**Furry companion pet robot**

**Who and why**
- Adults who live alone, or can't keep an animal, want a quiet pet for lap and desk. An online brand will sell it direct.

**What it does**
- It nods at least 20° up and 15° down, and turns its head at least 20° each way.
- It blinks within 0.5 s and sleeps with its eyes shut. The eyes must not be screens.
- It feels stroking through the coat on chin, cheeks, back and belly. It hears a voice and answers with sounds.
- It stays put on a table when it lifts its head.

**Size and power**
- At most 240 × 130 × 120 mm and 550 g.
- 14 hours on one charge; full again in 9 hours.
- It charges on any 5 W Qi pad with the coat on, and by USB-C (plug grip up to 12.35 × 6.5 mm).
- It travels by air parcel with the battery inside: 20 Wh per cell at most.
- Plastics that enclose the battery meet UL 94 V-0.

**Handling and returns**
- The nose stays on under an outward pull of 90 N.
- The head takes a 50 N push down on its crown, on a table or in the hand.
- A head forced by hand must not damage its drive.
- It survives a 1 m drop in its carton.
- A soiled coat comes off and goes back on without unpicking a seam.
- Indoor use, 10 to 35 °C.

**Volume and cost**
- 20,000 a year.
- Retail price €129; factory cost €32 or less.

Processes and suppliers are open.

# The design

The brief asks for a soft animal that people will grab by the head. Three things follow. The head needs two real joints and moving lids at a low price. A hand's force has to bypass the gears. And power has to pass through fur.

**Three movements from two motors**

Nod and turn need a motor each. The lids could have a third, but that adds a servo to the €32 and three more wires across both neck joints. I let the head's turn work them instead. A cam is fixed to the neck, round the turn axis, and a lever in the head rides on it. The lids stay open up to 12° of turn and are shut from 24°, so the pet looks about with open eyes, blinks with a flick to the side and sleeps with its head turned.

This settles the order of the joints. If nod came last, between cam and head, every nod would move the lids. So nod comes first, at the body, and turn second, 20 mm further forward. The heavier servo then stays in the body.

The cam lifts 2.2 mm. The lever's tip lies 8 mm below its pin and the pushrod's end 22 mm from it, so that end moves 2.2 × 22/8 = 6 mm. On a 5 mm crank that gives the 70° from open to shut. A torsion spring opens the lids and takes up all play one way.

Torques:
- **Nod.** Head and neck come to about 0.16 kg, some 45 mm ahead of the axis: 0.16 × 9.81 × 0.045 = 0.07 N m. The coreless, metal-geared servo is rated at 0.1 and peaks at 0.3 N m. Pressing the chin down to lift the chest takes an estimated 0.12 N m, so that is a short gesture, not a pose.
- **Turn.** The head's inertia is about 0.136 × 0.045² = 0.00028 kg m². Reaching 150°/s in 0.05 s takes 0.015 N m, and the lid spring adds about 0.02 on the cam's slope. A nylon-geared servo rated at 0.05 N m, peak 0.15, does it for less money.

**Keeping hands off the gears**

Both servos are bought with a slip clutch, at 0.35 and 0.18 N m, just above their stall torque. Past the clutch the head meets hard stops, 3° beyond the controller's limits of 25° up, 20° down and 25° each way. Each horn's hub runs in a plastic bearing, with a 3 mm stainless pin in an acetal bush opposite, so the servo's shaft takes little side load.

The worst case is 50 N on the crown with the pet held in the hand. On a table the chin lands first. In the hand the head drops to its stop at 23°, where the push acts 59 mm ahead of the nod axis: 3.0 N m. Two keels under the core frame take it about 17 mm below the axis, 173 N together. They taper toward their tips, so they are weakest close to the contact. At 1.5 mm above it each is 1.7 mm thick and about 4.2 mm long: 87 N × 1.5 mm / 5.0 mm³ = 26 MPa, against about 55 for the frame's PC-ABS V0.

The head frame's upper arm is loaded nearly as hard. With the head level, the push bends it by 50 N × 12 mm where its flanges step up over the neck: 600 N mm over about 28 mm³, or 21 MPa, against about 40 for ABS. The neck link is PA6-GF30, because its servo pocket has walls of only 1.35 mm and the stops strike it.

**Fourteen hours in a small belly**

I budget 1.3 W on average, so 14 hours need 18.2 Wh, and the brief caps a cell at 20. One 18650 cell holds about 13 Wh, or 10 hours. Two would be enough but are 18 mm high, and only 17 mm are free between charging board and deck. A 5000 mAh pouch cell of 9.5 × 55 × 62 mm holds 18.5 Wh and fits. It lies in its own tray under the deck, below a foam pad that lets it swell.

At 88 g, the cell also keeps the body down. I put it 60 mm behind the nod axis, and the centre of mass then falls an estimated 24 mm behind that axis. The pet rests on a sole of 34 × 67 mm that starts 14 mm behind it.

The sole is there for charging too. Behind the ordinary belly floor, the coil would look through 1.6 mm of plastic and about 7 mm of coat and padding. The sole reaches through the padding, so only 1.1 mm of plastic and the pressed fur remain, about 2.5 mm in all. A magnet on each side of the coil lets a dock find it. The USB-C opening is 13 × 7.5 mm, at the rump beside the power button. The socket stands on the main board's edge, about 4 mm inside the shell's face, so the opening has to let the plug's grip in.

**Shells, eyes and coat**

Each pet has 23 moulded pieces, 460,000 a year, so printing is out and injection moulding pays. It asks for draft, even walls and cored bosses. The shells are 1.6 mm thick. Body shells, cell tray, core frame, servo retainer and power button are PC-ABS V0 because together they enclose the cell; head shells and head frame are cheaper ABS. Cam, lids and eye rings are acetal. The lever is PA6, overmoulded on its steel pushrod, so that unlike plastics rub. Pins are headed from stainless wire. All 35 thread-forming screws are 2 mm, in three lengths.

Sixteen copper foil pads inside the shells sense touch: six in the face, six in the back and four in the belly. Speaker, microphone, servos, coil, switch and connectors are bought.

The coat is cut and sewn fur fabric, 2 mm thick, over 4 mm of polyester wadding. A glued coat would be cheaper, but a stain would then cost the whole pet. This one opens with a 180 mm zip round the rump. Unzipped, it gives a 344 mm opening for shells of about 300 mm girth. The eye rings are sewn to the mask and snap into the face, so they come away with it. An elastic draws the neck sleeve into a fold, so that there are 70 mm of cloth from seam to seam where the joints at their stops ask for 68.

The nose's stem passes through the mask to an 11 mm washer behind it. About 3.2 mm of full thread holds in the stem: 90 N / (π × 2 × 3.2 mm²) = 4.5 MPa in shear, against about 40 / √3 = 23 for ABS. The cloth round the 5 mm hole is the likelier failure.

**Wiring and closing up**

One six-core harness serves the head. It crosses above the nod axis, close to the turn axis, in a loop with 15 mm to spare, tied at both ends. No two plugs on a board are alike.

Coil, magnets and charging board go into the belly shell, then the core frame with tray and cell, then the main board. The neck closes round the nod horn and the turn servo. The head is built on it, and the pushrod's bend is trimmed until the lids just shut. The nod servo drops into its cradle under a retainer. The back shell hangs 70 mm up on its service loops while the leads are plugged in, then four screws close the body. The coat goes on last, head first. For repair, the coat comes off through its zip, and those four screws give access to the main board and the nod servo's retainer.

**Against the brief**

- **Size:** met, about 210 × 115 × 104 mm over fur, nose and ears.
- **Mass:** budgeted at 440 g; adding up the pieces gives about 500 g. The 50 g left under 550 must also cover the leads and the boards' circuits, which aren't in that sum; to be weighed.
- **Nod and turn:** met, 25° up, 20° down, 25° each way. The sleeve has only 2 mm to spare, so its drag is to be tested.
- **Blink:** from straight ahead, out to 24° and back to 12° is 36° at 150°/s, or 0.24 s plus acceleration; to be tested. It can't blink without turning its head. That is the price of two motors.
- **Eyes without screens; touch, hearing and voice:** provided, except that the boards have only connectors and a switch in the model and still need their circuits; touch through fur is to be tested.
- **Staying put:** met at rest by estimate, with the centre of mass 24 - 14 = 10 mm inside the sole's front edge. A quick lift tips the body forward too; the acceleration it can bear is to be worked out, set in the controller and tested.
- **14 hours:** not shown. 18.5 Wh / 14 h = 1.32 W, so a budget of 1.3 W leaves nothing for an ageing cell. The average is to be measured, and consumption cut until there is a reserve.
- **10 to 35 °C:** for the warm end, see the next point; the run time at 10 °C, where the cell gives less, is to be measured.
- **Recharge:** 5 Ah / 0.8 A = 6.3 h plus the final taper; to be tested, as are the Qi link and an estimated 15 K rise. In a room above 30 °C, that rise takes the cell past the usual 45 °C charging limit, where charging would pause. At 35 °C the cell reaches 35 + 15 = 50 °C, so it is a type rated to take 0.8 A at 55 °C, in case the rise is 5 K more than estimated, and the charger's cut-off is set to match; it may cost more.
- **USB-C grip and 20 Wh:** met; a grip of 12.35 × 6.5 mm enters 13 × 7.5 mm, and the cell holds 18.5 Wh.
- **V-0:** met by material. Besides body shells and tray, it takes in the core frame, whose deck closes the tray from above, and the servo retainer and the power button, which fill openings in the shells; in ABS these three would miss it. The grade has to be rated V-0 at 0.75 mm, as the sole is only 1.1 mm thick under the coil.
- **Nose, 90 N:** met in the thread; the cloth is to be tested. The eye rings may snap out of the face first, and the nose then stays on the mask.
- **Crown, 50 N:** to be tested. By calculation the keels hold, and so does the arm with the head level; at the down stop the arm is loaded harder. That sum, with the pull along the arm included, has to be done before release, and the flanges deepened if they fall short.
- **Forced head:** clutches and stops provide for it; to be tested.
- **Carton drop:** the carton isn't in the model yet; it has to be designed, then the drop is to be tested.
- **Coat change:** met in layout; the rings' pull-out force is to be tested.
- **Cost:** not costed; parts, moulding and sewing have to be priced against the €32 before tools are ordered. Two motors, ABS for the head shells, the nylon-geared turn servo and one screw diameter serve it.

design.py (build123d, millimetres) builds the pieces and their assembly, and ends with product, the parts list, where each made piece names the folder of its shop programs. Its other words: bodies: what moves as one, the first standing still; joins: how the copies of a body hold; joints: a tree, each at 0 in the pose drawn; stops: copies that meet at the end of a range; followers: pushed along until they touch; springs: their two ends; cables: drawn only; order: each copy with the way it comes from, and how far; show: about six seconds of the product at work; slings: cloth or cord fast to two bodies; bends: pressed aside as the other moves; in_place: wound, tied or threaded where it sits; yearly: how many are made in a year; spec: the ratings, loads, sizes and flows of such a product; turn: leaves its place by turning; drives: what moves each axis; tools: tool points with their payload. Part 1 of 3:

FILE: design.py
import math
import random
from functools import cache

from build123d import *

# The face looks toward -y

# ---------------------------------------------------------------- axes
NOD_Z = 40
TURN_Y = -20
NOD_UP, NOD_DOWN, TURN, OVERRUN = 25, 20, 25, 3  # the controller's limits, and how far past them the hard stops lie
UP_STOP, DOWN_STOP, TURN_STOP = NOD_UP + OVERRUN, -NOD_DOWN - OVERRUN, TURN + OVERRUN
EYE_X, EYE_Y, EYE_Z = 16.5, -66, 58

# ---------------------------------------------------------------- skin, over the fur
HEAD_HALF, CHIN_Z, CHEEK_Z, CROWN_Z = 56, 1, 32, 92
HEAD_FULL = (2.7, 2.6)  # how full the section is above and below its widest line; 2 is an ellipse
HEAD_Y, FACE_DEPTH, FACE_SLOPE, FACE_FULL = -39, 48, 0.33, 3
BODY_HALF, BELLY_Z, FLANK_Z, BACK_Z = 57, 0, NOD_Z, 95
BODY_FULL = (2.1, 2.7)
BODY_Y, RUMP_DEPTH, RUMP_FULL, WAIST = 66, 50, 2.6, 0.1
NAPE_Y, SHOULDER_Y, SEAM_ROWS = -11, 22, 4  # the neck sleeve lies between these seams
FOLD_Y, FOLD_W, FOLD_DEEP = 12, 4, 1.5
# The fold behind the ears is deepest at the sides: 70 of cloth from seam to seam, where nod and turn at their stops ask 68
TUCK_Y, TUCK_ROUND, TUCK_GAP, TUCK_DEEP, TUCK_LEAST = -1, 3.5, 1.6, 21, 16
# The sleeve is cut to the coat's full girth and gathered on an elastic, which lets the shells through and draws the fold in again
ELASTIC_D = 1.5
MASK = [(5.5, 53), (7, 62), (9.5, 71), (18, 75), (32, 69), (45, 56), (52, 38), (46, 20), (26, 12)]  # x, z of its left half
MASK_TOP_Z, MASK_LOW_Z, MASK_PUFF, PILE_STEP, MUZZLE = 50, 10, 2, 1, 3.2
CHIN_SEAM_Z, CHIN_SEAM_W, CHIN_SEAM_DEEP = 32, 2.5, 1  # the mask's middle seam shows below the muzzle
LOCKS, LOCK_L, LOCK_H = 144, 15, 0.35  # locks of pile round the girth, their length and half their height
COAT_T, PAD_T = 2, 4
PAD_IN, SHELL_IN = 6.1, 6.3  # how far the padding's inside and the shells lie under the skin
HEAD_PAD_Y, BODY_PAD_Y, PAD_EYE_D, PAD_NOSE_D, NOSE_HOLE_D = -13, 23, 25, 16, 5
EYE_SEAT, EYE_DENT, BRIDGE, BROW, EYE_HOLE = 9.8, 3, 1.6, 2, (15.5, 11.5)
RIM_T, RIM_H = 0.8, 1.5  # the pale rim of each eye stands through the mask
MASK_HOLE = [size + 2 * RIM_T + 0.1 for size in EYE_HOLE]
NOSE_Y, NOSE_Z, NOSE_TILT = -86.5, 44, 28
NOSE_W, NOSE_L, NOSE_H = 12.5, 17, 7
NOSE_STEM_D, NOSE_STEM_L, NOSE_WASHER_D, NOSE_WASHER_T = 4.2, 1.6, 11, 1.8  # the washer squeezes the mask by a fifth
EAR_X, EAR_Y, EAR_Z, EAR_LEAN, EAR_TURN = 33, -30, 86, 28, 12
EAR_W, EAR_H, EAR_T, EAR_FULL, EAR_DISH = 44, 17, 20, 1.7, 6
INSERT_W, INSERT_H, INSERT_T, EDGING_W, EDGING_T = 16, 12, 1.5, 1.5, 0.6
ZIP_END_Y, ZIP_SLOT, ZIP_TAPE, ZIP_COIL = 58, 2, 12, 4  # concealed, round the rump: 180 less its slider opens to 344, for shells of 300 in girth
COAT_SLOT, PAD_SLOT = [(2 * BODY_HALF + 6, high, BODY_Y + RUMP_DEPTH + 2 - y) for high, y in ((ZIP_SLOT, ZIP_END_Y), (ZIP_TAPE + 2, ZIP_END_Y - 2))]

# ---------------------------------------------------------------- mouldings and screws
WALL, SHELL_T, RIB, LIP_H, LIP_T, LIP_PLAY = 2, 1.6, 1.6, 1.2, 0.95, 0.05
ROOM_IN = SHELL_IN + SHELL_T
BEAD_IN, BEAD_H = 6, 3  # a bead round each rebate keeps its wall thick enough to fill
DRAFT, PIN_DRAFT, LEAN = 0.7, 0.6, 0.026  # degrees on ribs and posts, and on core pins; slope of the shells at their parting
SCREW_D, PILOT_D, PILOT_L, CLEAR_D, BOSS_D, WELL_D, LEAD_IN = 2, 1.6, 7, 2.3, 4.6, 4.6, 0.3
PIN_D, PIN_L, PIN_HEAD, END_PLAY = 3, 9.5, (1.6, 0.4), 0.4  # a pin's head, across and high, in diameters
SPIGOT_D, SPIGOT_H = 4, 1
TIE_W, TIE_T, TIE_HEAD, TIE_PITCH, TIE_HOLE_D, HARNESS_D = 2.5, 1, (5, 4.7, 3.6), 6.4, 3, 0.7  # cable tie 2.5 x 100
BUSH_D, BUSH_L, BUSH_FLANGE_D, BUSH_FLANGE_T, BUSH_PLAY = 4.5, 5, 7.5, 0.75, 0.05

# micro servo, 9 g class, with a slip clutch between its gears and the shaft that carries the potentiometer: ears' underside on z = 0, 21-tooth spline on the z axis
SERVO_L, SERVO_W, SERVO_UP, SERVO_DOWN, SERVO_AXIS = 22.8, 12.2, 6.8, 15.9, 6.1
SERVO_EARS, SERVO_EAR_T, SERVO_PITCH = 32.3, 2.5, 27.8
SERVO_COLLAR_D, SERVO_COLLAR_H, SERVO_GEAR_D, SPLINE_D, SPLINE_H, SPLINE_TEETH = 11.6, 4, 5.6, 4.8, 3, 21
SERVO_MID = SERVO_AXIS - SERVO_L / 2
SERVO_HOLES = [SERVO_MID - SERVO_PITCH / 2, SERVO_MID + SERVO_PITCH / 2]
SERVO_LEAD_Z = 4 - SERVO_DOWN
SPLINE_TOP = SERVO_UP + SERVO_COLLAR_H + SPLINE_H
HORN_HUB_D, HORN_REACH, HORN_T, HORN_ROOT, HORN_TIP = 7.2, 16, 1.5, 5.2, 3.2
HORN_LOW, HORN_FACE, HORN_TOP = SPLINE_TOP - 2.5, SPLINE_TOP + 0.9, SPLINE_TOP + 1.2
NOD_SERVO_X, NOD_HORN_RISE = 4.5, 2.4  # the nod horn has the taller hub
JOURNAL_D, JOURNAL_L = HORN_HUB_D + 0.1, 2  # each horn's hub runs in a bearing, which keeps a hand's load off the servo's shaft

# body shells and what they carry
CHEST_Y, CHEST_ROUND, CROWN_CUT, PLAN_FULL = 12, (34, 16), (0.98, 0.97), (2.4, 4.5)
BODY_SCREWS = [(s * x, y) for s in (-1, 1) for x, y in ((41, 44), (40, 78))]
CORE_SCREWS = [(s * x, y) for s in (-1, 1) for x, y in ((32.3, 27), (37.5, 87))]
NECK_WINDOW_W, NECK_WINDOW_H = 44, SERVO_W + 2 * WALL + 0.2  # its edges seat the nod servo's cradle
LEAD_NOTCH = (-10.5, 4.5, 13)  # from x, to x, above the parting
PORT_X, PORT_W, PORT_H = -15.5, 13, 7.5  # takes the grip of a USB-C plug
BUTTON_D, BUTTON_FLANGE_D, BUTTON_FLANGE_T, BUTTON_L, BUTTON_Y, BUTTON_FLOAT, BUTTON_TRAVEL = 10, 12.5, 1.2, 3.9, 106.1, 0.5, 0.2
BUTTON_STEM_D = 2.8
FLOOR_Z = FLANK_Z - (FLANK_Z - BELLY_Z - ROOM_IN) * CROWN_CUT[1]
# The charging sole reaches through the padding to the fur, which the weight presses to half: the coil then lies 2.5 over a Qi pad or the dock
SOLE_Z, SOLE_T, SOLE_SIZE, SOLE_ROUND, SOLE_DRAFT, SOLE_POCKET = 2.4, 1.1, (34, 67), 1.5, 2, 1
SOLE_Y, SOLE_TOP_Z = 47.5, 26  # it runs forward under the chest, so that the body stays down when the head lifts
COIL_Z = SOLE_Z + SOLE_T
COIL_Y, COIL_D, COIL_T = 51, 28, 1.2
MAGNET_YS, MAGNET_D, MAGNET_T = (29, 73), 10, 3
SPEAKER_Y, SPEAKER_Z, SPEAKER_D, SPEAKER_OPEN, SPEAKER_H, GRILLE_D, GRILLE_PITCH = 62, 81, 28, 24, 5, 3.2, 4.8
CELL_T, CELL_W, CELL_L, CELL_BOARD, CELL_Y = 9.5, 55, 62, 4.5, 60.5  # pouch cell 955565
TAPE_T, TAPE_SQUEEZE = 2, 0.4  # foam, sticky toward the deck only: it holds the cell down in its tray, and lets it swell
TAPE = (CELL_W - 10, CELL_L - 10, 3)
DECK_TOP = NOD_Z - SERVO_W / 2
DECK_LOW = DECK_TOP - WALL
CELL_Z = DECK_LOW - TAPE_T + TAPE_SQUEEZE
TRAY_T, TRAY_PLAY, CELL_LEAD_X = 1.2, 0.5, 22
TRAY_Z = CELL_Z - CELL_T - TRAY_T
TRAY_SCREWS = [(s * 31, y) for s in (-1, 1) for y in (38, 78)]
DECK = [(35, 22.5), (35, 81), (40.5, 84), (40.5, 90), (23, 100)]
BEAM_YS, BODY_TIE_Y = (23.8, 30.2), 22
CRADLE_X = (-16.7, NOD_SERVO_X + HORN_LOW + JOURNAL_L)
STOP_X, STOP_T, KEEL_REACH, KEEL_END_Y, CREST_REACH, CREST_END_Y = 4, 2, 17.3, 11.5, 10.5, 5  # the nod's stops: two keels below, two crests above
CRADLE_SCREWS = [(-14.2, 7), (-14.2, 20), (10.5, 20)]
BOARD_T = 1.6
MAIN_Z, MAIN_BOARD = NOD_Z - 3.2, [(34, 32), (34, 92), (21, 104)]
MAIN_SCREWS = [(s * x, y) for s in (-1, 1) for x, y in ((30.5, 48), (24, 93.5))]
CHARGE_Y, CHARGE_Z, CHARGE_SIZE = 75, 13.5, (40, 16)
CHARGE_SCREWS = [(-16, CHARGE_Y), (16, CHARGE_Y)]
WIRE_PITCH = 3.7
COIL_PADS, CHARGE_PADS = [(10.9, 3.7 - k * WIRE_PITCH) for k in (0, 1)], [(-11, -1.5 - k * WIRE_PITCH) for k in (0, 1)]
SWITCH_Y, SWITCH_SIZE, PLUNGER = 102.2, (3.5, 2.9, 1.35), (1.7, 0.65, 0.9)  # Panasonic EVQP7A
USB_Y, USB_SIZE, USB_MOUTH, USB_TONGUE = 104.75, (8.94, 7.35, 3.16), (8.34, 6.2, 2.56), (6.7, 0.7)  # its face overhangs the board's edge, which keeps the plug's grip off the board

# neck link and blink cam
NECK_T, NECK_REAR_Y, NECK_FRONT_Y, NECK_BOSS_H, TUB_WALL = 2.5, -12.3, -35.5, 7.5, 1.4
HORN_ARM_X, PIN_ARM_X, PIN_HUB_D = (CRADLE_X[1] + END_PLAY, 23.4), (-23.4, -17.9), 7
WING_FACE, WING_TIP = (16.5, 24), 3  # where a wing meets the head's frame, from the frame's middle
NECK_SCREWS = [(14.5, -16), (-20.6, -8)]
TURN_SCREW = (SERVO_HOLES[0], TURN_Y)  # the upper neck holds the other ear down, over the slot that the servo's lead goes in by
LEAD_SLOT = (3.9, 4)
NECK_TAPPED = [TURN_SCREW, *NECK_SCREWS]
TOWER_X, TOWER_Z, EAR_LID_X = (-5.5, 7.9), NOD_Z + HORN_FACE - HORN_T, 12.3  # the turn horn runs in the tower's roof, and rests on it
TUB_FLOOR_Z, TURN_BUSH_Z = NOD_Z - SERVO_DOWN - 0.2, 19
CAM_SCREWS = [(-8, -32), (8, -32)]
CAM_Z, CAM_T, CAM_R, CAM_LIFT, CAM_SPAN, CAM_REAR_Y = 30.5, 3, 24.2, 2.2, 33, -28.6
EYES_OPEN, EYES_SHUT = 12, 24  # degrees of turn up to which the lids stay wide open, and from which they are shut

# head
OCCIPUT_Y, OCCIPUT_ROUND = -20, 7
OCCIPUT_WINDOW = [(12, 12), (32, 32), (32, 50), (20, 76)]
HEAD_SCREWS = [(s * x, z) for s in (-1, 1) for x, z in ((33, 21), (33, 64))]
FRAME_FRONT, FRAME_REAR, FRAME_END_Y = HEAD_Y - WALL / 2, HEAD_Y + WALL / 2, -15.5
FRAME = [(12, 12), (37, 17), (37, 25), (29, 33), (29, 54), (37, 60), (37, 68), (21, 78)]
FRAME_WINDOW = (42, 25, 49)  # wide, from, to
FRAME_ARM_T, FRAME_FOOT_T, FOOT_PLAY, ARM_END_Y, HEAD_TIE_Y = 2.5, 4, 0.2, -10, -13
FRAME_RIB_H, FRAME_RIB_X, FRAME_RIB_ZS, ARM_RIB_X, STRUT_Z = 6, 22, (15.8, 23.9, 52.6, 72.2), 7.3, 60
WIRE_WAY_X, WIRE_WAY_Z, WIRE_WAY = 14.65, 57.9, (12.4, 8.4)  # a plug passes either way round
FRAME_FOOT_Z = TURN_BUSH_Z - BUSH_FLANGE_T - FOOT_PLAY
HEAD_BOARD_Y, HEAD_BOARD_Z, HEAD_BOARD_SIZE = FRAME_REAR + 3, 69, (46, 18)
HEAD_BOARD_SCREWS = [(-19.5, 66), (19.5, 66)]
MIC_Y, MIC_Z, MIC_D, MIC_H = -77, 27, 6, 2.7
ELECTRODE_D, ELECTRODE_T, LAND_H = 16, 0.1, 1.7
BACK_TOUCH = [(s * x, y) for s in (-1, 1) for x, y in ((22, 39), (27, 62), (21, 85))]
BELLY_TOUCH = [(s * 28, y) for s in (-1, 1) for y in (43, 66)]
FACE_TOUCH = [(s * x, z) for s in (-1, 1) for x, z in ((14, 29), (35, 34), (36, 51))]

# eyes and blink linkage
EYE_R, EYE_BACK, IRIS_BACK, PUPIL_D, EYE_PEG_D, EYE_PEG_L = 8, 2.5, 3.8, 8.2, 3, 2.5
CORE_RIM_D, IRIS_D = 14.6, 13.4
LID_R, LID_T, LID_OPEN, LID_HUB_D, LID_HUB_X, LID_FLAT, LID_OUTER = 8.4, 0.9, 35, 3.9, 8.7, 3.5, 18
LID_CHEEK = [(7.2, LID_HUB_D / 2), (7.8, 3.5), (LID_HUB_X, 5.2)]
RING_R, RING_T, RING_BARB, RING_BARB_W, RING_RAMP, RING_CREST, RING_SLOT, STITCH_R, STITCH_D = 9.8, 0.9, 0.4, 8, 0.3, 0.5, 4.8, 8.4, 1
STITCH_ANGLES = [side * angle for side in (-1, 1) for angle in (60, 90, 120)]
SOCKET_Y, CARRIER_Y = -60.5, -58.4
CARRIER, CARRIER_WINDOW = [(8, 34), (28, 40), (28, 62)], (11, 46)
CARRIER_SCREWS = [(-24.5, 44), (24.5, 44)]
SHAFT_D, SHAFT_L, LEVER_PIN_L, RUN = 2, 40, 13, 0.2
SEAT_D, SEAT_L, SEAT_BITE, POINT = 2.2, 2, 0.03, 0.5  # only a knurled seat under the head is pressed in
CRANK_R, CRANK_T, CRANK_GAP, CRANK_ANGLE, CRANK_BAR_D = 5, 1.5, 5, 45, 2
ROD_D, ROD_Z, ROD_BEND, ROD_HOOK, ROD_GRIP, ROD_TIP = 1, 49, 2, 5, 4, 2
LEVER_Y, LEVER_Z, LEVER_W, LEVER_T, LEVER_HUB, TIP_R = -48.5, 38.5, 3, 2.8, 8, 1.2
# The lid spring fills the gap between the crank's cheeks, so that both legs stay beside the pushrod
SPRING_X, SPRING_R, SPRING_WIRE, SPRING_PITCH, SPRING_COILS, SPRING_LEGS, SPRING_FREE = -2.25, 1.45, 0.3, 0.33, 12, (9.5, 6), 120
CRANK_WAY = Vector(0, math.sin(math.radians(CRANK_ANGLE - LID_OPEN)), -math.cos(math.radians(CRANK_ANGLE - LID_OPEN)))
SPRING_SWEEP = 360 * SPRING_COILS + 90 + CRANK_ANGLE - LID_OPEN + math.degrees(math.asin((SPRING_R + (SPRING_WIRE + CRANK_BAR_D) / 2) / CRANK_R))

# JST sockets, top entry: pitch, width over the outer contacts, depth, height, height with the plug, and how far the body stands off the middle of its lands
SERIES = {"PH": (2, 6, 5, 6.6, 8.6, 1.75), "GH": (1.25, 4.5, 4.2, 4.1, 7.3, 0.4), "ZH": (1.5, 4.5, 3.7, 5.6, 7, 1.3)}
SOCKETS = {kind: (int(kind[2]), *SERIES[kind[:2]]) for kind in ("PH3", "GH2", "GH3", "GH4", "GH6", "ZH2", "ZH3", "ZH6")}
# No two plugs of a board are alike
MAIN_PLUGS = {"cell": ("PH3", 28, 62, 90), "nod": ("GH3", -19, 38, 0), "turn": ("ZH3", 19, 38, 0), "head": ("GH6", 0, 37, 0),
              "back": ("ZH6", -14, 51, 180), "belly": ("GH4", -29, 60, 90), "charge": ("ZH2", -29, 83, 90), "speaker": ("GH2", 29, 83, 90)}
HEAD_PLUGS = {"harness": ("GH6", 0, -5, 0), "touch": ("ZH6", -11, 4, 0), "mic": ("GH2", 13, 4, 0)}

LOW = (Align.CENTER, Align.CENTER, Align.MIN)
HIGH = (Align.CENTER, Align.CENTER, Align.MAX)
UP, DOWN, FORE, AFT, LEFT, RIGHT = (0, 0, 1), (0, 0, -1), (0, -1, 0), (0, 1, 0), (1, 0, 0), (-1, 0, 0)


# ================================================================ plain features
def both(half):
    """A symmetric outline from its points on +x."""
    return half + [(-x, y) for x, y in half[::-1]]


def across(y):
    """The sketch plane at y: x across, z up; it looks forward."""
    return Plane.XZ.offset(-y)


def post(at, way, d, length, draft=DRAFT):
    """A round post or core pin, d across at its start; with draft it grows along the way, with less than none it narrows."""
    plane = Plane(at, z_dir=way)
    if not draft:
        return Solid.make_cylinder(d / 2, length, plane)
    return Solid.make_cone(d / 2, d / 2 + length * math.tan(math.radians(draft)), length, plane)


def bore(at, way, depth, d, draft=0):
    """A cored hole with its lead-in."""
    return post(at, way, d, depth, -draft).fuse(post(at, way, d + 2 * LEAD_IN, LEAD_IN + 0.1, -45))


def pilot(at, way, depth=PILOT_L):
    """For a thread-forming screw."""
    return bore(at, way, depth, PILOT_D + 0.05, PIN_DRAFT)


def cored(at, way):
    """Hollows a long boss from its foot, up to the floor of its pilot."""
    return post(Vector(at) + Vector(way) * (PILOT_L + 1.2), way, 2, 40)


def rib(plane, x0, x1, y0, y1, height, draft=DRAFT):
    """A drafted block that stands on a plane; a negative height hangs below it."""
    block = Solid.extrude_taper(Face(Wire.make_polygon([(x0, y0), (x1, y0), (x1, y1), (x0, y1)])), (0, 0, abs(height)), draft)
    return block.transform_shape(plane.reverse_transform) if height > 0 else block.mirror(Plane.XY).transform_shape(plane.reverse_transform)


# ================================================================ sculpted bodies, lofted through rings of points
def oval(angle, full):
    c, s = math.cos(angle), math.sin(angle)
    r = (abs(c) ** full + abs(s) ** full) ** (-1 / full)
    return r * c, r * s


def drop(r, full):
    """The other side of a unit oval."""
    return max(1 - abs(r) ** full, 0) ** (1 / full)


def ease(t):
    t = min(max(t, 0), 1)
    return t * t * (3 - 2 * t)


def steps(a, b, count):
    return [a + (b - a) * k / count for k in range(count + 1)]


def girth(half, below, above, full, count):
    """A section about its widest line."""
    angles = [2 * math.pi * k / count - math.pi / 2 for k in range(count)]
    return [(half * c, s * (above if s > 0 else below)) for c, s in (oval(a, full[math.sin(a) < 0]) for a in angles)]


def head_girth(less, count):
    return girth(HEAD_HALF - less, CHEEK_Z - CHIN_Z - less, CROWN_Z - CHEEK_Z - less, HEAD_FULL, count)


def body_girth(less, count):
    return girth(BODY_HALF - less, FLANK_Z - BELLY_Z - less, BACK_Z - FLANK_Z - less, BODY_FULL, count)


def face_rings(less, count, rows, lean=0.0):
    """From the nose back to the head's widest section."""
    rings = []
    for t in steps(0, 1, rows):
        angle = 0.08 + (math.pi / 2 - 0.08) * t * (1 - 0.75 * (1 - t) ** 6)
        r, ring = oval(angle, FACE_FULL)[1], []
        for x, z in head_girth(less, count):
            x, z = r * x, r * z + (1 - r) * (NOSE_Z - CHEEK_Z)
            full, high = (HEAD_FULL[0], CROWN_Z - CHEEK_Z) if z > 0 else (HEAD_FULL[1], CHEEK_Z - CHIN_Z)
            out = (abs(x / (HEAD_HALF - less)) ** full + abs(z / (high - less)) ** full) ** (1 / full)
            d = drop(out, FACE_FULL) if angle < 1.57 else 0
            dent = sum(deep * math.exp(-((x - at) / 10) ** 2 - ((z + CHEEK_Z - EYE_Z + 2) / 13) ** 2) for at, deep in ((-EYE_X, EYE_DENT), (0, -BRIDGE), (EYE_X, EYE_DENT)))
            ring.append(Vector(x * (1 - lean * d), HEAD_Y - d * (FACE_DEPTH - less - FACE_SLOPE * z - dent), CHEEK_Z + z * (1 - lean * d)))
        rings.append(ring)
    return rings


def trunk_ring(y, less, count):
    """The section at y, between the widest of the head and the widest of the body; the belly stays flat."""
    h, b, t = 1 - 0.02 * ((y - HEAD_Y) / (NAPE_Y - HEAD_Y)) ** 2, 1 - WAIST * (1 - y / BODY_Y) ** 2, ease((y - NAPE_Y) / 20)
    return [Vector(h * hx, y, CHEEK_Z + h * hz) * (1 - t) + Vector(b * bx, y, FLANK_Z + min(bz, b * bz)) * t for (hx, hz), (bx, bz) in zip(head_girth(less, count), body_girth(less, count))]


def rump_rings(less, count, rows):
    ovals = [oval(a, RUMP_FULL) for a in steps(0, math.pi / 2 - 0.06, rows)]
    return [[Vector(r * x, BODY_Y + d * (RUMP_DEPTH - less), FLANK_Z + r * z) for x, z in body_girth(less, count)] for r, d in ovals]


def normals(rings):
    pairs = [(rings[max(j - 1, 0)], rings[min(j + 1, len(rings) - 1)]) for j in range(len(rings))]
    return [[(b[k] - a[k]).cross(ring[(k + 1) % len(ring)] - ring[k - 1]).normalized() for k in range(len(ring))] for ring, (a, b) in zip(rings, pairs)]


def grown(rings, by):
    return [[p + n * by for p, n in zip(*pair)] for pair in zip(rings, normals(rings))]


def hoop(ring):
    """A smooth closed wire, drawn in arcs of twelve points."""
    n = len(ring)
    way = lambda k: (ring[(k + 1) % n] - ring[k - 1]) / 2
    return Wire([Edge.make_spline([ring[i % n] for i in range(k, k + 13)], [way(k), 0.98 * way((k + 12) % n)], parameters=list(range(13)), scale=False) for k in range(6, n, 12)])


def skin(rings, start=None, end=None):
    """The solid through rings that follow each other along y; its ends are flat, on the given planes or where the rings lie."""
    planes = [plane or across(sum(p.Y for p in ring) / len(ring)) for ring, plane in ((rings[0], start), (rings[-1], end))]
    ends = [[p.project_to_plane(plane) for p in ring] for ring, plane in zip((rings[0], rings[-1]), planes)]
    return Solid.make_loft([hoop(ring) for ring in (ends[0], *rings[1:-1], ends[1])])


def facing(x, y, z, tilt):
    return Plane((x, y, z), LEFT, (0, -math.cos(math.radians(tilt)), math.sin(math.radians(tilt))))


def ear_place(side):
    return Pos(side * EAR_X, EAR_Y, EAR_Z) * Rot(0, side * EAR_LEAN, 0) * Rot(0, 0, side * EAR_TURN) * Rot(-90, 0, 0)


NOSE_PLANE = facing(0, NOSE_Y, NOSE_Z, NOSE_TILT)
EYE_PLANE = facing(EYE_X, EYE_Y - EYE_SEAT, EYE_Z + BROW, 0)
SEATS = [(EYE_PLANE, 11, 10 + BROW), (NOSE_PLANE, 9, 12), (Plane(ear_place(1) * Rot(90, 0, 0)), 28, 14)]  # the coat lies flat round eyes, nose and ears


@cache
def mask_edge():
    """Its left half, from the nose to the chin."""
    return Edge.make_spline([(x, HEAD_Y, z) for x, z in ((0, MASK_TOP_Z), *MASK, (0, MASK_LOW_Z))], [LEFT, RIGHT], scale=False)


def dressed(rings):
    """The plain skin with the mask's puff, the muzzle, the neck's folds and the seats; and how long the pile is at each point."""
    edge = [(p.X, p.Z) for p in mask_edge().positions(steps(0, 1, 150))]
    rows = []
    for ring, ways in zip(rings, normals(rings)):
        rows.append([])
        for p, n in zip(ring, ways):
            q, n, pile = Vector(abs(p.X), p.Y, p.Z), Vector(abs(n.X), n.Y, n.Z), 1
            x, y, z = q
            if y < HEAD_Y:
                seam = min(math.hypot(x - u, z - v) for u, v in edge)
                white = sum((a[1] > z) != (b[1] > z) and a[0] > x for a, b in zip(edge, edge[1:])) % 2
                puff = (MASK_PUFF if white else PILE_STEP) * ease(seam / 7) * ease((HEAD_Y - y) / 10) * ease(math.hypot(x, z - NOSE_Z) / 20)
                puff -= white * CHIN_SEAM_DEEP * math.exp(-(x / CHIN_SEAM_W) ** 2) * ease((CHIN_SEAM_Z - z) / 10) * ease(seam / 4)
                q += n * (puff + MUZZLE * math.exp(-(x / 16) ** 2 - ((z - NOSE_Z) / 14) ** 2))
                pile = (0.7 if white else 1) * ease(math.hypot(x, z - NOSE_Z) / 60) * ease((seam - 2 + max(y - HEAD_Y + 18, 0)) / 4)
            elif y > SHOULDER_Y:
                pile = (ease(math.hypot(x, z - FLANK_Z) / 55) if y > BODY_Y else 1) * ease((abs(z - FLANK_Z) - ZIP_SLOT / 2 + max(ZIP_END_Y - y, 0)) / 8)
            else:
                pile = ease((abs(y - TUCK_Y) - TUCK_ROUND) / TUCK_ROUND)
            pile *= ease((z - BELLY_Z) / 3)  # it lies flat under the belly
            q -= Vector(n.X, 0, n.Z) * (FOLD_DEEP * math.exp(-((y - FOLD_Y) / FOLD_W) ** 2))
            for plane, wide, long in SEATS:
                u = q - plane.origin
                if u.length < 1.6 * max(wide, long):
                    flat = ease((1.35 - math.hypot(u.dot(plane.x_dir) / wide, u.dot(plane.y_dir) / long)) / 0.7) * ease((x + 1) / (0.4 * plane.origin.X + 1))
                    q, pile = q - plane.z_dir * (u.dot(plane.z_dir) * flat), pile * (1 - flat)
            rows[-1].append((Vector(math.copysign(q.X, p.X), q.Y, q.Z), pile))
    return [[p for p, _ in row] for row in rows], [[h for _, h in row] for row in rows]


def brushed(rings, piles):
    """Locks of pile, brushed from ring to ring."""
    chance, out = random.Random(1), []
    phases = [chance.random() for _ in rings[0]]
    for ring, last, ways, pile in zip(rings, [rings[0], *rings], normals(rings), piles):
        phases = [f + (p - q).length / LOCK_L * chance.uniform(0.6, 1.4) for f, p, q in zip(phases, ring, last)]
        out.append([p + n * (LOCK_H * h * math.sin(2 * math.pi * f)) for p, n, h, f in zip(ring, ways, pile, phases)])
    return out


def sleeve_rows():
    """The sleeve from seam to seam: y, and how deep it lies in the tuck."""
    lip, root = TUCK_GAP / 2 + 0.3, TUCK_GAP / 2
    half = [(lip + TUCK_ROUND * (1 - math.sin(a)), TUCK_ROUND * (1 - math.cos(a))) for a in steps(0, math.pi / 2, 4)]
    half += list(zip(steps(lip, root, 7), steps(TUCK_ROUND, TUCK_DEEP - root, 7)))[1:] + [(root * 0.7, TUCK_DEEP - root * 0.3)]
    tuck = [(TUCK_Y - y, deep) for y, deep in half] + [(TUCK_Y, TUCK_DEEP)] + [(TUCK_Y + y, deep) for y, deep in half[::-1]]
    return [(y, 0) for y in steps(NAPE_Y, tuck[0][0], SEAM_ROWS)[1:-1]] + tuck + [(y, 0) for y in steps(tuck[-1][0], SHOULDER_Y, 9)[1:]]


def sleeve_ring(y, deep, count):
    """The sleeve's section that deep in the tuck, which is shallower at nape and throat."""
    shares = [1 - (1 - TUCK_LEAST / TUCK_DEEP) * math.cos(2 * math.pi * k / count) ** 8 for k in range(count)]
    return [p + (q - p) * share for p, q, share in zip(trunk_ring(y, 0, count), trunk_ring(y, deep, count), shares)]


@cache
def coat_rings(panel):
    """The head (0), sleeve (1) or body (2) of the coat: its plain face, its pile and its back."""
    head = face_rings(0, LOCKS, 36) + [trunk_ring(y, 0, LOCKS) for y in steps(HEAD_Y, NAPE_Y, 11)[1:]]
    neck = [sleeve_ring(y, deep, LOCKS) for y, deep in sleeve_rows()]
    body = [trunk_ring(y, 0, LOCKS) for y in steps(SHOULDER_Y, BODY_Y, 16)[1:-1]] + rump_rings(0, LOCKS, 26)
    plain, piles = dressed(head + neck + body)
    first, last = (0, len(head), len(head + neck), len(plain))[panel:panel + 2]
    return [rings[max(first - 1 - SEAM_ROWS, 0):last + SEAM_ROWS] for rings in (plain, brushed(plain, piles), grown(plain, -COAT_T))]


def hemmed(body, front, rear):
    """What lies between two hems; None leaves that end whole."""
    for y, keep in ((front, Keep.BOTTOM), (rear, Keep.TOP)):
        body = body if y is None else body.split(across(y), keep)
    return body


def coat_panel(panel):
    _, pile, back = coat_rings(panel)
    outer, inner = (skin(rings, None if panel else NOSE_PLANE.offset(-deep)) for rings, deep in ((pile, 0), ([ring[::2] for ring in back], COAT_T)))
    hems = (None, NAPE_Y, SHOULDER_Y, None)[panel:panel + 2]
    return hemmed(outer, *hems) - hemmed(inner, *hems)


head_cloth = cache(lambda: coat_panel(0))


def head_pad_rings():
    return face_rings(PAD_IN, 48, 16) + [trunk_ring(y, PAD_IN, 48) for y in steps(HEAD_Y, NAPE_Y + 4, 9)[1:]]


def body_pad_rings():
    return [trunk_ring(y, PAD_IN, 48) for y in steps(SHOULDER_Y - 4, BODY_Y, 8)[:-1]] + rump_rings(PAD_IN, 48, 12)


def ear_rings():
    """The inside of an ear: its tip points to -y, and its dished front looks to -z."""
    rings = []
    for angle in steps(0.04, math.pi / 2, 12):
        h, r = oval(angle, EAR_FULL)
        y, thick, ring = -h * (EAR_H - COAT_T), (EAR_T / 2 - COAT_T) * drop(h, 2.2), []
        for x, z in girth(r * (EAR_W / 2 - COAT_T), thick, thick, (2.2, 2.2), 48):
            flat = math.exp(-((x / 12.5) ** 2 + (y / 12.5) ** 2) ** 3) * ease(-z / thick / 0.6)
            ring.append(Vector(x, y, z + (COAT_T - EAR_DISH - z) * flat))
        rings.append(ring)
    return rings


@cache
def face_dome(less, past=0):
    """The face shell's body, that far under the skin; a room runs past the parting."""
    rings = face_rings(less, 48, 16, LEAN)
    if past:
        rings.append([Vector(x, HEAD_Y + past, CHEEK_Z + z) for x, z in head_girth(less - LEAN * past, 48)])
    return skin(rings)


@cache
def occiput_dome(less):
    depth, rings = OCCIPUT_Y - HEAD_Y - less + SHELL_IN, []
    for r, d in (oval(a, 3.5) for a in steps(0, 1.05, 10)):
        rings.append([Vector(x, HEAD_Y + depth * d / oval(1.05, 3.5)[1], CHEEK_Z + z) for x, z in head_girth(less + LEAN * depth * d + (OCCIPUT_ROUND - less + SHELL_IN) * (1 - r), 48)])
    return skin(rings)


def head_rim(less, y):
    return hoop([Vector(x, y, CHEEK_Z + z) for x, z in head_girth(less, 48)])


def body_contour(side, less, d):
    """The outline of the upper (1) or lower (-1) body shell at d of its height."""
    k = side < 0
    high = abs((BACK_Z, BELLY_Z)[k] - FLANK_Z) - less
    lean, rise = LEAN * high * d, max(d, 0)
    front = BODY_Y - CHEST_Y - less + SHELL_IN - CHEST_ROUND[k] * (1 - drop(rise, 3))
    plan = girth((BODY_HALF - less) * drop(rise, BODY_FULL[k]) - lean, front - lean, (RUMP_DEPTH - less) * drop(rise, RUMP_FULL) - lean, PLAN_FULL, 48)
    return hoop([Vector(x, BODY_Y + y, FLANK_Z + side * high * d) for x, y in plan])


@cache
def body_dome(side, less, past=0):
    full, cut = BODY_FULL[side < 0], CROWN_CUT[side < 0]
    heights = [-past / 30] * bool(past) + [oval(a, full)[1] for a in steps(0, math.atan2(cut, drop(cut, full)), 12)]
    return Solid.make_loft([body_contour(side, less, d) for d in heights])


def body_rim(less, z):
    return Pos(0, 0, z - FLANK_Z) * body_contour(1, less, 0)


# ================================================================ touch points
def land_plane(room, start, way):
    """The flat land for an electrode where a line meets the inside of a shell; it looks inward."""
    point, out = max(room.find_intersection_points(Axis(start, way)), key=lambda hit: hit[0].dot(Vector(way)))
    out *= math.copysign(1, out.dot(Vector(way)))
    return Plane(point - out * LAND_H, z_dir=-out)


def land(plane):
    return Solid.make_cone(ELECTRODE_D / 2 + 0.5, ELECTRODE_D, 2 * LAND_H, Plane(plane.origin, plane.x_dir, -plane.z_dir))


@cache
def touch_planes(zone):
    if zone == "face":
        return [land_plane(face_dome(ROOM_IN, WALL), (x, HEAD_Y, z), FORE) for x, z in FACE_TOUCH]
    side, spots, past = (1, BACK_TOUCH, 0) if zone == "back" else (-1, BELLY_TOUCH, WALL)
    return [land_plane(body_dome(side, ROOM_IN, past), (x, y, FLANK_Z), (0, 0, side)) for x, y in spots]


def make_electrode():
    with BuildPart() as electrode:
        Cylinder(ELECTRODE_D / 2, ELECTRODE_T, align=LOW)
    return electrode.part


# ================================================================ coat
def mask_prism():
    return Solid.extrude(Face(Wire([mask_edge(), mask_edge().mirror(Plane.YZ)])), (0, -2 * FACE_DEPTH, 0))


def make_head_fur():
    with BuildPart() as fur:
        add(head_cloth())
        add(mask_prism(), mode=Mode.SUBTRACT)
    return fur.part


def make_mask():
    with BuildPart() as mask:
        add(head_cloth())
        add(mask_prism(), mode=Mode.INTERSECT)
        with BuildSketch(across(EYE_Y)):
            with Locations((-EYE_X, EYE_Z), (EYE_X, EYE_Z)):
                Ellipse(MASK_HOLE[0] / 2, MASK_HOLE[1] / 2)
        extrude(amount=3 * EYE_R, mode=Mode.SUBTRACT)
        add(post(NOSE_PLANE.offset(2).origin, -NOSE_PLANE.z_dir, NOSE_HOLE_D, 8, 0), mode=Mode.SUBTRACT)
    return mask.part


def make_neck_fur():
    with BuildPart() as fur:
        add(coat_panel(1))
    return fur.part


def make_neck_elastic():
    root = sleeve_ring(TUCK_Y, TUCK_DEEP, 48)
    middle = Vector(0, TUCK_Y, FLANK_Z)
    with BuildPart() as elastic:
        with BuildLine() as path:
            Spline(*[p + (p - middle).normalized() * (ELASTIC_D / 2) for p in root], periodic=True)
        with BuildSketch(Plane(path.line @ 0, z_dir=path.line % 0)):
            Circle(ELASTIC_D / 2)
        sweep(path=path.line)
    return elastic.part


def make_body_fur():
    with BuildPart() as fur:
        add(coat_panel(2))
        with BuildSketch(across(BODY_Y + RUMP_DEPTH + 2)):
            with Locations((0, FLANK_Z)):
                Rectangle(*COAT_SLOT[:2])
        extrude(amount=COAT_SLOT[2], mode=Mode.SUBTRACT)
    return fur.part


def make_head_padding():
    rings = head_pad_rings()
    with BuildPart() as padding:
        add(hemmed(skin(grown(rings, PAD_T)), None, HEAD_PAD_Y))
        add(skin(rings), mode=Mode.SUBTRACT)
        add([post((s * EYE_X, -55, EYE_Z), FORE, PAD_EYE_D, 40, 0) for s in (-1, 1)], mode=Mode.SUBTRACT)
        add(post(NOSE_PLANE.offset(2).origin, -NOSE_PLANE.z_dir, PAD_NOSE_D, 16, 0), mode=Mode.SUBTRACT)
    return padding.part


def sole_notch():
    """The padding is open from its front edge round the charging sole."""
    r = SOLE_SIZE[0] / 2 + 1
    end = [(r * math.cos(a), SOLE_Y + (SOLE_SIZE[1] - SOLE_SIZE[0]) / 2 + r * math.sin(a)) for a in steps(0, math.pi, 16)]
    return [(r, 0), *end, (-r, 0)]


def make_body_padding():
    rings = body_pad_rings()
    with BuildPart() as padding:
        add(hemmed(skin(grown(rings, PAD_T)), BODY_PAD_Y, None))
        add(skin(rings), mode=Mode.SUBTRACT)
        with BuildSketch(across(BODY_Y + RUMP_DEPTH + 2)):
            with Locations((0, FLANK_Z)):
                Rectangle(*PAD_SLOT[:2])
        extrude(amount=PAD_SLOT[2], mode=Mode.SUBTRACT)
        with BuildSketch():
            Polygon(*sole_notch(), align=None)
        extrude(amount=FLOOR_Z, dir=UP, mode=Mode.SUBTRACT)
    return padding.part


def make_ear():
    rings = ear_rings()
    outside = grown(rings, COAT_T)
    piles = [[0.8 * ease(abs(p.X) / 8 - 1.2 if p.Z < 0 else 1) * ease(j / 4) * ease((len(rings) - 1 - j) / 2) for p in ring] for j, ring in enumerate(outside)]
    with BuildPart() as ear:
        add(skin(brushed(outside, piles), end=across(0)))
        add(skin(rings, end=across(0)), mode=Mode.SUBTRACT)
    return ear.part


def make_ear_filling():
    with BuildPart() as filling:
        add(skin(ear_rings(), end=across(0)))
    return filling.part


def insert_arch(less=0.0):
    half, high = INSERT_W / 2 - less, INSERT_H - less
    with BuildSketch() as arch:
        with BuildLine():
            Spline((-half, 0), (-0.65 * half, 0.66 * high), (0, high), (0.65 * half, 0.66 * high), (half, 0))
            Line((half, 0), (-half, 0))
        make_face()
    return arch.sketch


def make_ear_insert():
    with BuildPart() as insert:
        extrude(insert_arch(), INSERT_T, UP)
    return insert.part


def make_ear_edging():
    """The satin stitch that borders an insert."""
    with BuildPart() as edging:
        extrude(insert_arch(), EDGING_T, UP)
        extrude(insert_arch(EDGING_W), EDGING_T, UP, mode=Mode.SUBTRACT)
    return edging.part


def zip_band(outer, inner, length=None):
    """A strip that follows flanks and rump in plan, between two depths under the skin: from end to end, or that long from its left end."""
    start = math.atan2(ZIP_END_Y + 1 - BODY_Y, RUMP_DEPTH)
    ovals = [oval(a, RUMP_FULL) for a in (steps(start, start + length / RUMP_DEPTH, 3) if length else steps(start, math.pi - start, 36))]
    with BuildSketch() as band:
        with BuildLine():
            lines = [Spline(*[(r * (BODY_HALF - less), BODY_Y + d * (RUMP_DEPTH - less)) for r, d in ovals]) for less in (outer, inner)]
            Line(lines[0] @ 0, lines[1] @ 0)
            Line(lines[0] @ 1, lines[1] @ 1)
        make_face()
    return band.sketch


def make_zip():
    with BuildPart() as fastener:
        extrude(zip_band(COAT_T, COAT_T + 0.6), ZIP_TAPE / 2, both=True)
        extrude(zip_band(COAT_T + 0.3, COAT_T + 1.8), ZIP_COIL / 2, both=True)
        extrude(zip_band(COAT_T + 0.2, COAT_T + 3, 8), ZIP_COIL - 1, both=True)  # the slider
        extrude(zip_band(0.4, COAT_T + 0.1, 13), ZIP_SLOT / 2 - 0.2, both=True)  # its pull lies in the slit
    return fastener.part


def nose_dome(wall):
    with BuildPart() as dome:
        with BuildSketch():
            Ellipse(NOSE_W / 2 - wall, NOSE_L / 2 - wall)
        extrude(amount=1)
        add(Pos(0, 0, 1) * scale(Sphere(1, arc_size1=0, align=LOW, mode=Mode.PRIVATE), (NOSE_W / 2 - wall, NOSE_L / 2 - wall, NOSE_H - 1 - wall), about=(0, 0, 0), mode=Mode.PRIVATE))
    return dome.part


def make_nose():
    with BuildPart() as nose:
        add(nose_dome(0))
        add(nose_dome(RIB), mode=Mode.SUBTRACT)
        add(post((0, 0, -NOSE_STEM_L), UP, NOSE_STEM_D, NOSE_H + NOSE_STEM_L - 1))
        add(pilot((0, 0, -NOSE_STEM_L), UP, NOSE_H - 0.4), mode=Mode.SUBTRACT)
    return nose.part


def make_nose_washer():
    with BuildPart() as washer:
        Cylinder(NOSE_WASHER_D / 2, NOSE_WASHER_T, align=LOW)
        Hole(CLEAR_D / 2)
    return washer.part


# ================================================================ body
def body_notches(side):
    """The neck's window, the port and the button's hole, each half in either shell."""
    parting = Plane.XY.offset(FLANK_Z - side * 3)
    return [rib(parting, -NECK_WINDOW_W / 2, NECK_WINDOW_W / 2, -20, CHEST_Y + 10, side * (3 + NECK_WINDOW_H / 2), 3),
            *([rib(parting, *LEAD_NOTCH[:2], -19, CHEST_Y + 9, 3 + LEAD_NOTCH[2], 3)] if side > 0 else []),
            rib(parting, PORT_X - PORT_W / 2 - 0.2, PORT_X + PORT_W / 2 + 0.2, 103, 140, side * (3 + PORT_H / 2), 3),
            post((0, 104, FLANK_Z), AFT, BUTTON_D + 0.5, 36, 0)]


def make_back_shell():
    grille = [(GRILLE_PITCH * (i + j / 2), GRILLE_PITCH * j * math.sqrt(3) / 2) for i in range(-2, 3) for j in range(-2, 3) if abs(i + j) < 3]
    with BuildPart() as room:
        add(body_dome(1, ROOM_IN))
        add([land(plane) for plane in touch_planes("back")], mode=Mode.SUBTRACT)
        add([post((x, y, FLANK_Z), UP, WELL_D + 2 * RIB, 50) for x, y in BODY_SCREWS], mode=Mode.SUBTRACT)
        seat = post((0, SPEAKER_Y, SPEAKER_Z - 2), UP, SPEAKER_D + 2.6, 12)
        add(seat.cut(post((0, SPEAKER_Y, SPEAKER_Z), DOWN, SPEAKER_D + 0.2, 2), post((0, SPEAKER_Y, SPEAKER_Z), UP, SPEAKER_OPEN + 1, 12, -DRAFT)), mode=Mode.SUBTRACT)
    with BuildPart() as shell:
        add(body_dome(1, SHELL_IN))
        extrude(Face(body_rim(BEAD_IN, FLANK_Z)), BEAD_H, UP)
        rebate = Solid.extrude(Face(body_rim(ROOM_IN - LIP_T - LIP_PLAY, FLANK_Z)), (0, 0, LIP_H + 0.1))
        add(rebate.cut(*[post((x, y, FLANK_Z), UP, WELL_D + 2 * RIB, 50) for x, y in BODY_SCREWS]), mode=Mode.SUBTRACT)
        add(room.part, mode=Mode.SUBTRACT)
        add([post((x, y, FLANK_Z + WALL), UP, WELL_D, 50) for x, y in BODY_SCREWS], mode=Mode.SUBTRACT)
        add([bore((x, y, FLANK_Z), UP, WALL, CLEAR_D) for x, y in BODY_SCREWS], mode=Mode.SUBTRACT)
        add([post((x, SPEAKER_Y + y, SPEAKER_Z), UP, GRILLE_D, 12, 0) for x, y in grille], mode=Mode.SUBTRACT)
        add(body_notches(1), mode=Mode.SUBTRACT)
    return shell.part


BELLY_POSTS = [(x, y, z) for spots, z in ((BODY_SCREWS, FLANK_Z), (CORE_SCREWS, DECK_LOW), (CHARGE_SCREWS, CHARGE_Z)) for x, y in spots]


def sole(wall=0.0):
    """The charging sole under the belly; with a wall, the room in it."""
    with BuildPart() as body:
        with BuildSketch(Plane.XY.offset(SOLE_Z + wall)):
            with Locations((0, SOLE_Y)):
                SlotOverall(SOLE_SIZE[1] - 2 * min(wall, SHELL_T), SOLE_SIZE[0] - 2 * min(wall, SHELL_T), rotation=90)
        extrude(amount=SOLE_TOP_Z - SOLE_Z + wall, taper=-SOLE_DRAFT)
        if not wall:
            fillet(body.edges().group_by(Axis.Z)[0], SOLE_ROUND)
    return body.part


def make_belly_shell():
    with BuildPart() as room:
        add(body_dome(-1, ROOM_IN, WALL))
        add([land(plane) for plane in touch_planes("belly")], mode=Mode.SUBTRACT)
        add(sole(SOLE_T + SOLE_POCKET))
        add([bore((0, y, COIL_Z + SOLE_POCKET), DOWN, SOLE_POCKET, d + 0.2) for y, d in ((COIL_Y, COIL_D), *[(y, MAGNET_D) for y in MAGNET_YS])])
        add([post(at, DOWN, BOSS_D, 35) for at in BELLY_POSTS], mode=Mode.SUBTRACT)
        floor, high = Plane.XY.offset(FLOOR_Z), DECK_LOW - 1 - FLOOR_Z
        for x, y in CORE_SCREWS:  # two webs tie each of the core's posts to the wall
            add(rib(floor, *sorted((x, math.copysign(BODY_HALF, x))), y - 0.9, y + 0.9, high), mode=Mode.SUBTRACT)
            add(rib(floor, x - 0.9, x + 0.9, *sorted((y, y + math.copysign(20, y - BODY_Y))), high), mode=Mode.SUBTRACT)
    with BuildPart() as shell:
        add(body_dome(-1, SHELL_IN))
        add(sole())
        extrude(Face(body_rim(ROOM_IN - LIP_T, FLANK_Z)), LIP_H, UP)
        add(room.part, mode=Mode.SUBTRACT)
        add([post((x, y, FLANK_Z), UP, BOSS_D + 1, LIP_H, 0) for x, y in BODY_SCREWS], mode=Mode.SUBTRACT)
        add([pilot((x, y, z), DOWN, 5 if z == CHARGE_Z else PILOT_L) for x, y, z in BELLY_POSTS], mode=Mode.SUBTRACT)
        add([cored(at, DOWN) for at in BELLY_POSTS if at[2] > CHARGE_Z], mode=Mode.SUBTRACT)
        add(body_notches(-1), mode=Mode.SUBTRACT)
    return shell.part


def cradle(side):
    """The walls that clasp the nod servo, its bush and its horn's hub, from below (-1) or above (1), with their screw bosses."""
    base, high = Plane.XY.offset(NOD_Z + side * SERVO_W / 2), -side * SERVO_W / 2
    front, rear, end = -SERVO_AXIS - 0.05, SERVO_L - SERVO_AXIS + 0.05, NOD_SERVO_X - SERVO_DOWN - 0.15
    with BuildPart() as walls:
        for y0, y1 in ((front - RIB, front), (rear, rear + RIB)):
            add([rib(base, CRADLE_X[0], NOD_SERVO_X - 0.05, y0, y1, high), rib(base, NOD_SERVO_X + SERVO_EAR_T + 0.05, CRADLE_X[1], y0, y1, high)])
        add([rib(base, x, x + RIB, front - RIB, rear + RIB, high) for x in (CRADLE_X[0], end - RIB)])
        add(rib(base, CRADLE_X[1] - JOURNAL_L, CRADLE_X[1], front - RIB, rear + RIB, high))
        add(post((CRADLE_X[1], 0, NOD_Z), RIGHT, JOURNAL_D, JOURNAL_L, 0), mode=Mode.SUBTRACT)
        add([post((x, y, NOD_Z), (0, 0, side), BOSS_D, SERVO_W / 2) for x, y in CRADLE_SCREWS])
        add(post((CRADLE_X[0], 0, NOD_Z), LEFT, BUSH_D, BUSH_L + 1, 0), mode=Mode.SUBTRACT)
        with Locations((NOD_SERVO_X + SERVO_LEAD_Z, front, NOD_Z)):  # the servo's lead
            Box(3, 3 * RIB, 4.4, mode=Mode.SUBTRACT)
    return walls.part


CRADLE_FRONT, CRADLE_REAR, CRADLE_SIDE = -SERVO_AXIS - RIB - 0.05, 23, CRADLE_X[1]


def nod_stops(angle, reach, root_z, end_y):
    """Two ribs on the cradle. At that angle of nod their slanted fronts lie against the neck's rear wall, out to reach above or below the axis."""
    side = math.copysign(1, angle)
    near, tip = (Vector(0, NECK_REAR_Y - r * math.tan(math.radians(DRAFT)), side * r).rotate(Axis.X, -angle) + (0, 0, NOD_Z) for r in (0, reach))
    knee = near + (tip - near) * ((CRADLE_FRONT + 0.2 - near.Y) / (tip.Y - near.Y))
    with BuildPart() as ribs:
        with BuildSketch(Plane.YZ):
            Polygon((CRADLE_FRONT + 0.1, root_z), (knee.Y, knee.Z), (tip.Y, tip.Z), (tip.Y + 1.5, tip.Z), (end_y, root_z), align=None)
        extrude(amount=2 * STOP_X, both=True)
        add(Compound([rib(Plane.XY.offset(root_z), x - STOP_T / 2, x + STOP_T / 2, -20, 20, side * reach) for x in (-STOP_X, STOP_X)]), mode=Mode.INTERSECT)
    return ribs.part


def make_core_frame():
    with BuildPart() as frame:
        with BuildSketch(Plane.XY.offset(DECK_LOW)):
            Polygon(*both(DECK), align=None)
            fillet(vertices(), 1)
            Polygon((CRADLE_X[0], CRADLE_FRONT), (CRADLE_SIDE, CRADLE_FRONT), (CRADLE_SIDE, CRADLE_REAR + 1), (CRADLE_X[0], CRADLE_REAR + 1), align=None)
            with Locations(*CORE_SCREWS, *TRAY_SCREWS):
                Circle(CLEAR_D / 2, mode=Mode.SUBTRACT)
        extrude(amount=WALL)
        add(cradle(-1))
        add(nod_stops(DOWN_STOP, KEEL_REACH, DECK_LOW, KEEL_END_Y))
        add([post((x, y, DECK_LOW), UP, SPIGOT_D + 0.2, SPIGOT_H + 0.05, 0) for x, y in TRAY_SCREWS], mode=Mode.SUBTRACT)
        deck, high = Plane.XY.offset(DECK_TOP), NOD_Z - DECK_TOP - 0.2
        add([rib(deck, 1 - DECK[0][0], DECK[0][0] - 1, y - RIB / 2, y + RIB / 2, high) for y in BEAM_YS])  # a beam between the front screws
        add([rib(deck, x - RIB / 2, x + RIB / 2, y, BEAM_YS[1], high) for x, y in CRADLE_SCREWS[1:]])  # carries the cradle's tail
        add([post((x, y, MAIN_Z), DOWN, BOSS_D, MAIN_Z - DECK_TOP) for x, y in MAIN_SCREWS])
        add([pilot((x, y, MAIN_Z), DOWN, MAIN_Z - DECK_LOW) for x, y in MAIN_SCREWS], mode=Mode.SUBTRACT)
        add([pilot((x, y, NOD_Z), DOWN, NOD_Z - DECK_LOW) for x, y in CRADLE_SCREWS], mode=Mode.SUBTRACT)
    return frame.part

def tray_room(more=0.0):
    """Round the cell and its protection board, up to the deck."""
    with BuildPart() as room:
        with BuildSketch(Plane.XY.offset(CELL_Z - CELL_T - more)):
            with Locations((0, CELL_Y - CELL_BOARD / 2)):
                RectangleRounded(CELL_W + 2 * (TRAY_PLAY + more), CELL_L + CELL_BOARD + 2 * (TRAY_PLAY + more), 1 + more)
        extrude(amount=DECK_LOW - CELL_Z + CELL_T + more, taper=-DRAFT)
        fillet(room.edges().group_by(Axis.Z)[0], TRAY_PLAY + more)
    return room.part


def tray_notch():
    """The cell's lead leaves here."""
    return rib(Plane.XY.offset(DECK_LOW), CELL_LEAD_X - 3, CELL_LEAD_X + 3, 0, CELL_Y, CELL_Z - CELL_T / 2 - 1.5 - DECK_LOW, 3)


def make_cell_tray():
    """It carries the cell on its whole face, and shuts it off from the charging board."""
    with BuildPart() as tray:
        add(tray_room(TRAY_T))
        add([post((x, y, TRAY_Z), UP, BOSS_D + 0.4, DECK_LOW - TRAY_Z) for x, y in TRAY_SCREWS])
        add([post((x, y, DECK_LOW), UP, SPIGOT_D, SPIGOT_H, 0) for x, y in TRAY_SCREWS])
        add([tray_room(), tray_notch()], mode=Mode.SUBTRACT)
        add([hole((x, y, DECK_LOW + SPIGOT_H), DOWN) for x, y in TRAY_SCREWS for hole in (pilot, cored)], mode=Mode.SUBTRACT)
    return tray.part


RETAINER_TOP = NOD_Z + SERVO_W / 2 + WALL


def make_servo_retainer():
    with BuildPart() as retainer:
        with BuildSketch(Plane.XY.offset(RETAINER_TOP - WALL)):
            Polygon((CRADLE_X[0], CRADLE_FRONT), (CRADLE_SIDE, CRADLE_FRONT), (CRADLE_SIDE, CRADLE_REAR), (CRADLE_X[0], CRADLE_REAR), align=None)
            with Locations((0, BODY_TIE_Y)):  # the harness is tied down here
                RectangleRounded(TIE_PITCH + 3 * TIE_HOLE_D, 3 * TIE_HOLE_D, 2)
                with GridLocations(TIE_PITCH, 0, 2, 1):
                    Circle(TIE_HOLE_D / 2, mode=Mode.SUBTRACT)
        extrude(amount=WALL)
        add(cradle(1))
        add(nod_stops(UP_STOP, CREST_REACH, RETAINER_TOP, CREST_END_Y))
        add([post((x, y, RETAINER_TOP), DOWN, CLEAR_D - 0.1, RETAINER_TOP - NOD_Z) for x, y in CRADLE_SCREWS], mode=Mode.SUBTRACT)
    return retainer.part


def make_power_button():
    stem = BUTTON_Y - SWITCH_Y - SWITCH_SIZE[1] / 2 - PLUNGER[1]
    with BuildPart() as button:
        with BuildSketch(Plane.XZ):
            with BuildLine():
                Polyline((0, -stem), (BUTTON_STEM_D / 2, -stem), (BUTTON_STEM_D / 2 + 0.1, BUTTON_L - 1.8), (BUTTON_D / 2 - 1.4, BUTTON_L - 1.8), (BUTTON_D / 2 - 1.3, 0), (BUTTON_FLANGE_D / 2, 0), (BUTTON_FLANGE_D / 2, BUTTON_FLANGE_T), (BUTTON_D / 2, BUTTON_FLANGE_T), (BUTTON_D / 2 - 0.1, BUTTON_L), (0, BUTTON_L), close=True)
            make_face()
        revolve(axis=Axis.Z)
        fillet(button.edges().group_by(Axis.Z)[-1], 0.6)
    return button.part


def make_cell_tape():
    with BuildPart() as tape:
        with BuildSketch():
            RectangleRounded(*TAPE)
        extrude(amount=TAPE_T)
    return tape.part


# ================================================================ neck
def horn_outline(play=0.0):
    """The horn's arm, along +x."""
    with BuildSketch() as arm:
        Polygon((0, -HORN_ROOT / 2 - play), (HORN_REACH + play, -HORN_TIP / 2 - play), (HORN_REACH + play, HORN_TIP / 2 + play), (0, HORN_ROOT / 2 + play), align=None)
    return arm.sketch


NOD_SERVO = Plane((NOD_SERVO_X, 0, NOD_Z), FORE, LEFT)
NOD_HORN = NOD_SERVO.offset(NOD_HORN_RISE)
TURN_SERVO = Plane((0, TURN_Y, NOD_Z))


def nod_pin_hole():
    return post((PIN_ARM_X[1], 0, NOD_Z), RIGHT, PIN_D - 0.03, 40, 0)


def pin_hub():
    return post((PIN_ARM_X[0], 0, NOD_Z), LEFT, PIN_HUB_D, PIN_ARM_X[1] - PIN_ARM_X[0], 0)


def horn_seat():
    """Half of each lies in either half of the neck: the nod horn, and the way to its screw."""
    with BuildPart() as seats:
        extrude(NOD_HORN.offset(HORN_FACE - HORN_T - 0.05) * horn_outline(0.03), HORN_T + 0.1, LEFT)
        add(post(NOD_HORN.offset(HORN_TOP + 0.05).origin, RIGHT, HORN_HUB_D + 0.06, 5, 0))
        add(post(NOD_HORN.offset(HORN_TOP).origin, LEFT, 4.6, 6, 0))
    return seats.part.solids()


def neck_outline():
    """A fork, with a wing each side that stops the head's frame past full turn."""
    face = [Vector(x, FRAME_REAR - TURN_Y).rotate(Axis.Z, TURN_STOP) + (0, TURN_Y) for x in WING_FACE]
    side = [(12, NECK_FRONT_Y), *[(p.X, p.Y) for p in face], (face[1].X, face[1].Y + WING_TIP), (HORN_ARM_X[1], NECK_REAR_Y), (HORN_ARM_X[1], 0)]
    return side + [(HORN_ARM_X[0], 0), (HORN_ARM_X[0], NECK_REAR_Y), (PIN_ARM_X[1], NECK_REAR_Y), (PIN_ARM_X[1], 0)] + [(-x, y) for x, y in side[::-1]]


def neck_half(side):
    """The plate and fork arms that both halves have."""
    with BuildPart() as half:
        add(post((HORN_ARM_X[0], 0, NOD_Z), LEFT, HORN_HUB_D + 3.6, HORN_ARM_X[1] - HORN_ARM_X[0], 0))
        split(bisect_by=Plane.XY.offset(NOD_Z), keep=Keep.TOP if side > 0 else Keep.BOTTOM)
        with BuildSketch(Plane.XY.offset(NOD_Z)):
            Polygon(*neck_outline(), align=None)
        extrude(amount=NECK_T, dir=(0, 0, side))
        x = NOD_HORN.origin.X + HORN_FACE
        add(rib(Plane.XY.offset(NOD_Z), x - HORN_T - RIB + (side > 0) * 0.3, x + RIB, -HORN_REACH - RIB, 0, side * 4.2))
        add(horn_seat(), mode=Mode.SUBTRACT)
    return half.part


def servo_pocket(more=0.0):
    """The turn servo's room in the lower neck."""
    half = SERVO_W / 2 + 0.25 + more
    return rib(Plane.XY.offset(NOD_Z), SERVO_AXIS - SERVO_L - 0.25 - more, SERVO_AXIS + 0.25 - 0.6 * more, TURN_Y - half, TURN_Y + half, TUB_FLOOR_Z - NOD_Z - 1.3 * more)
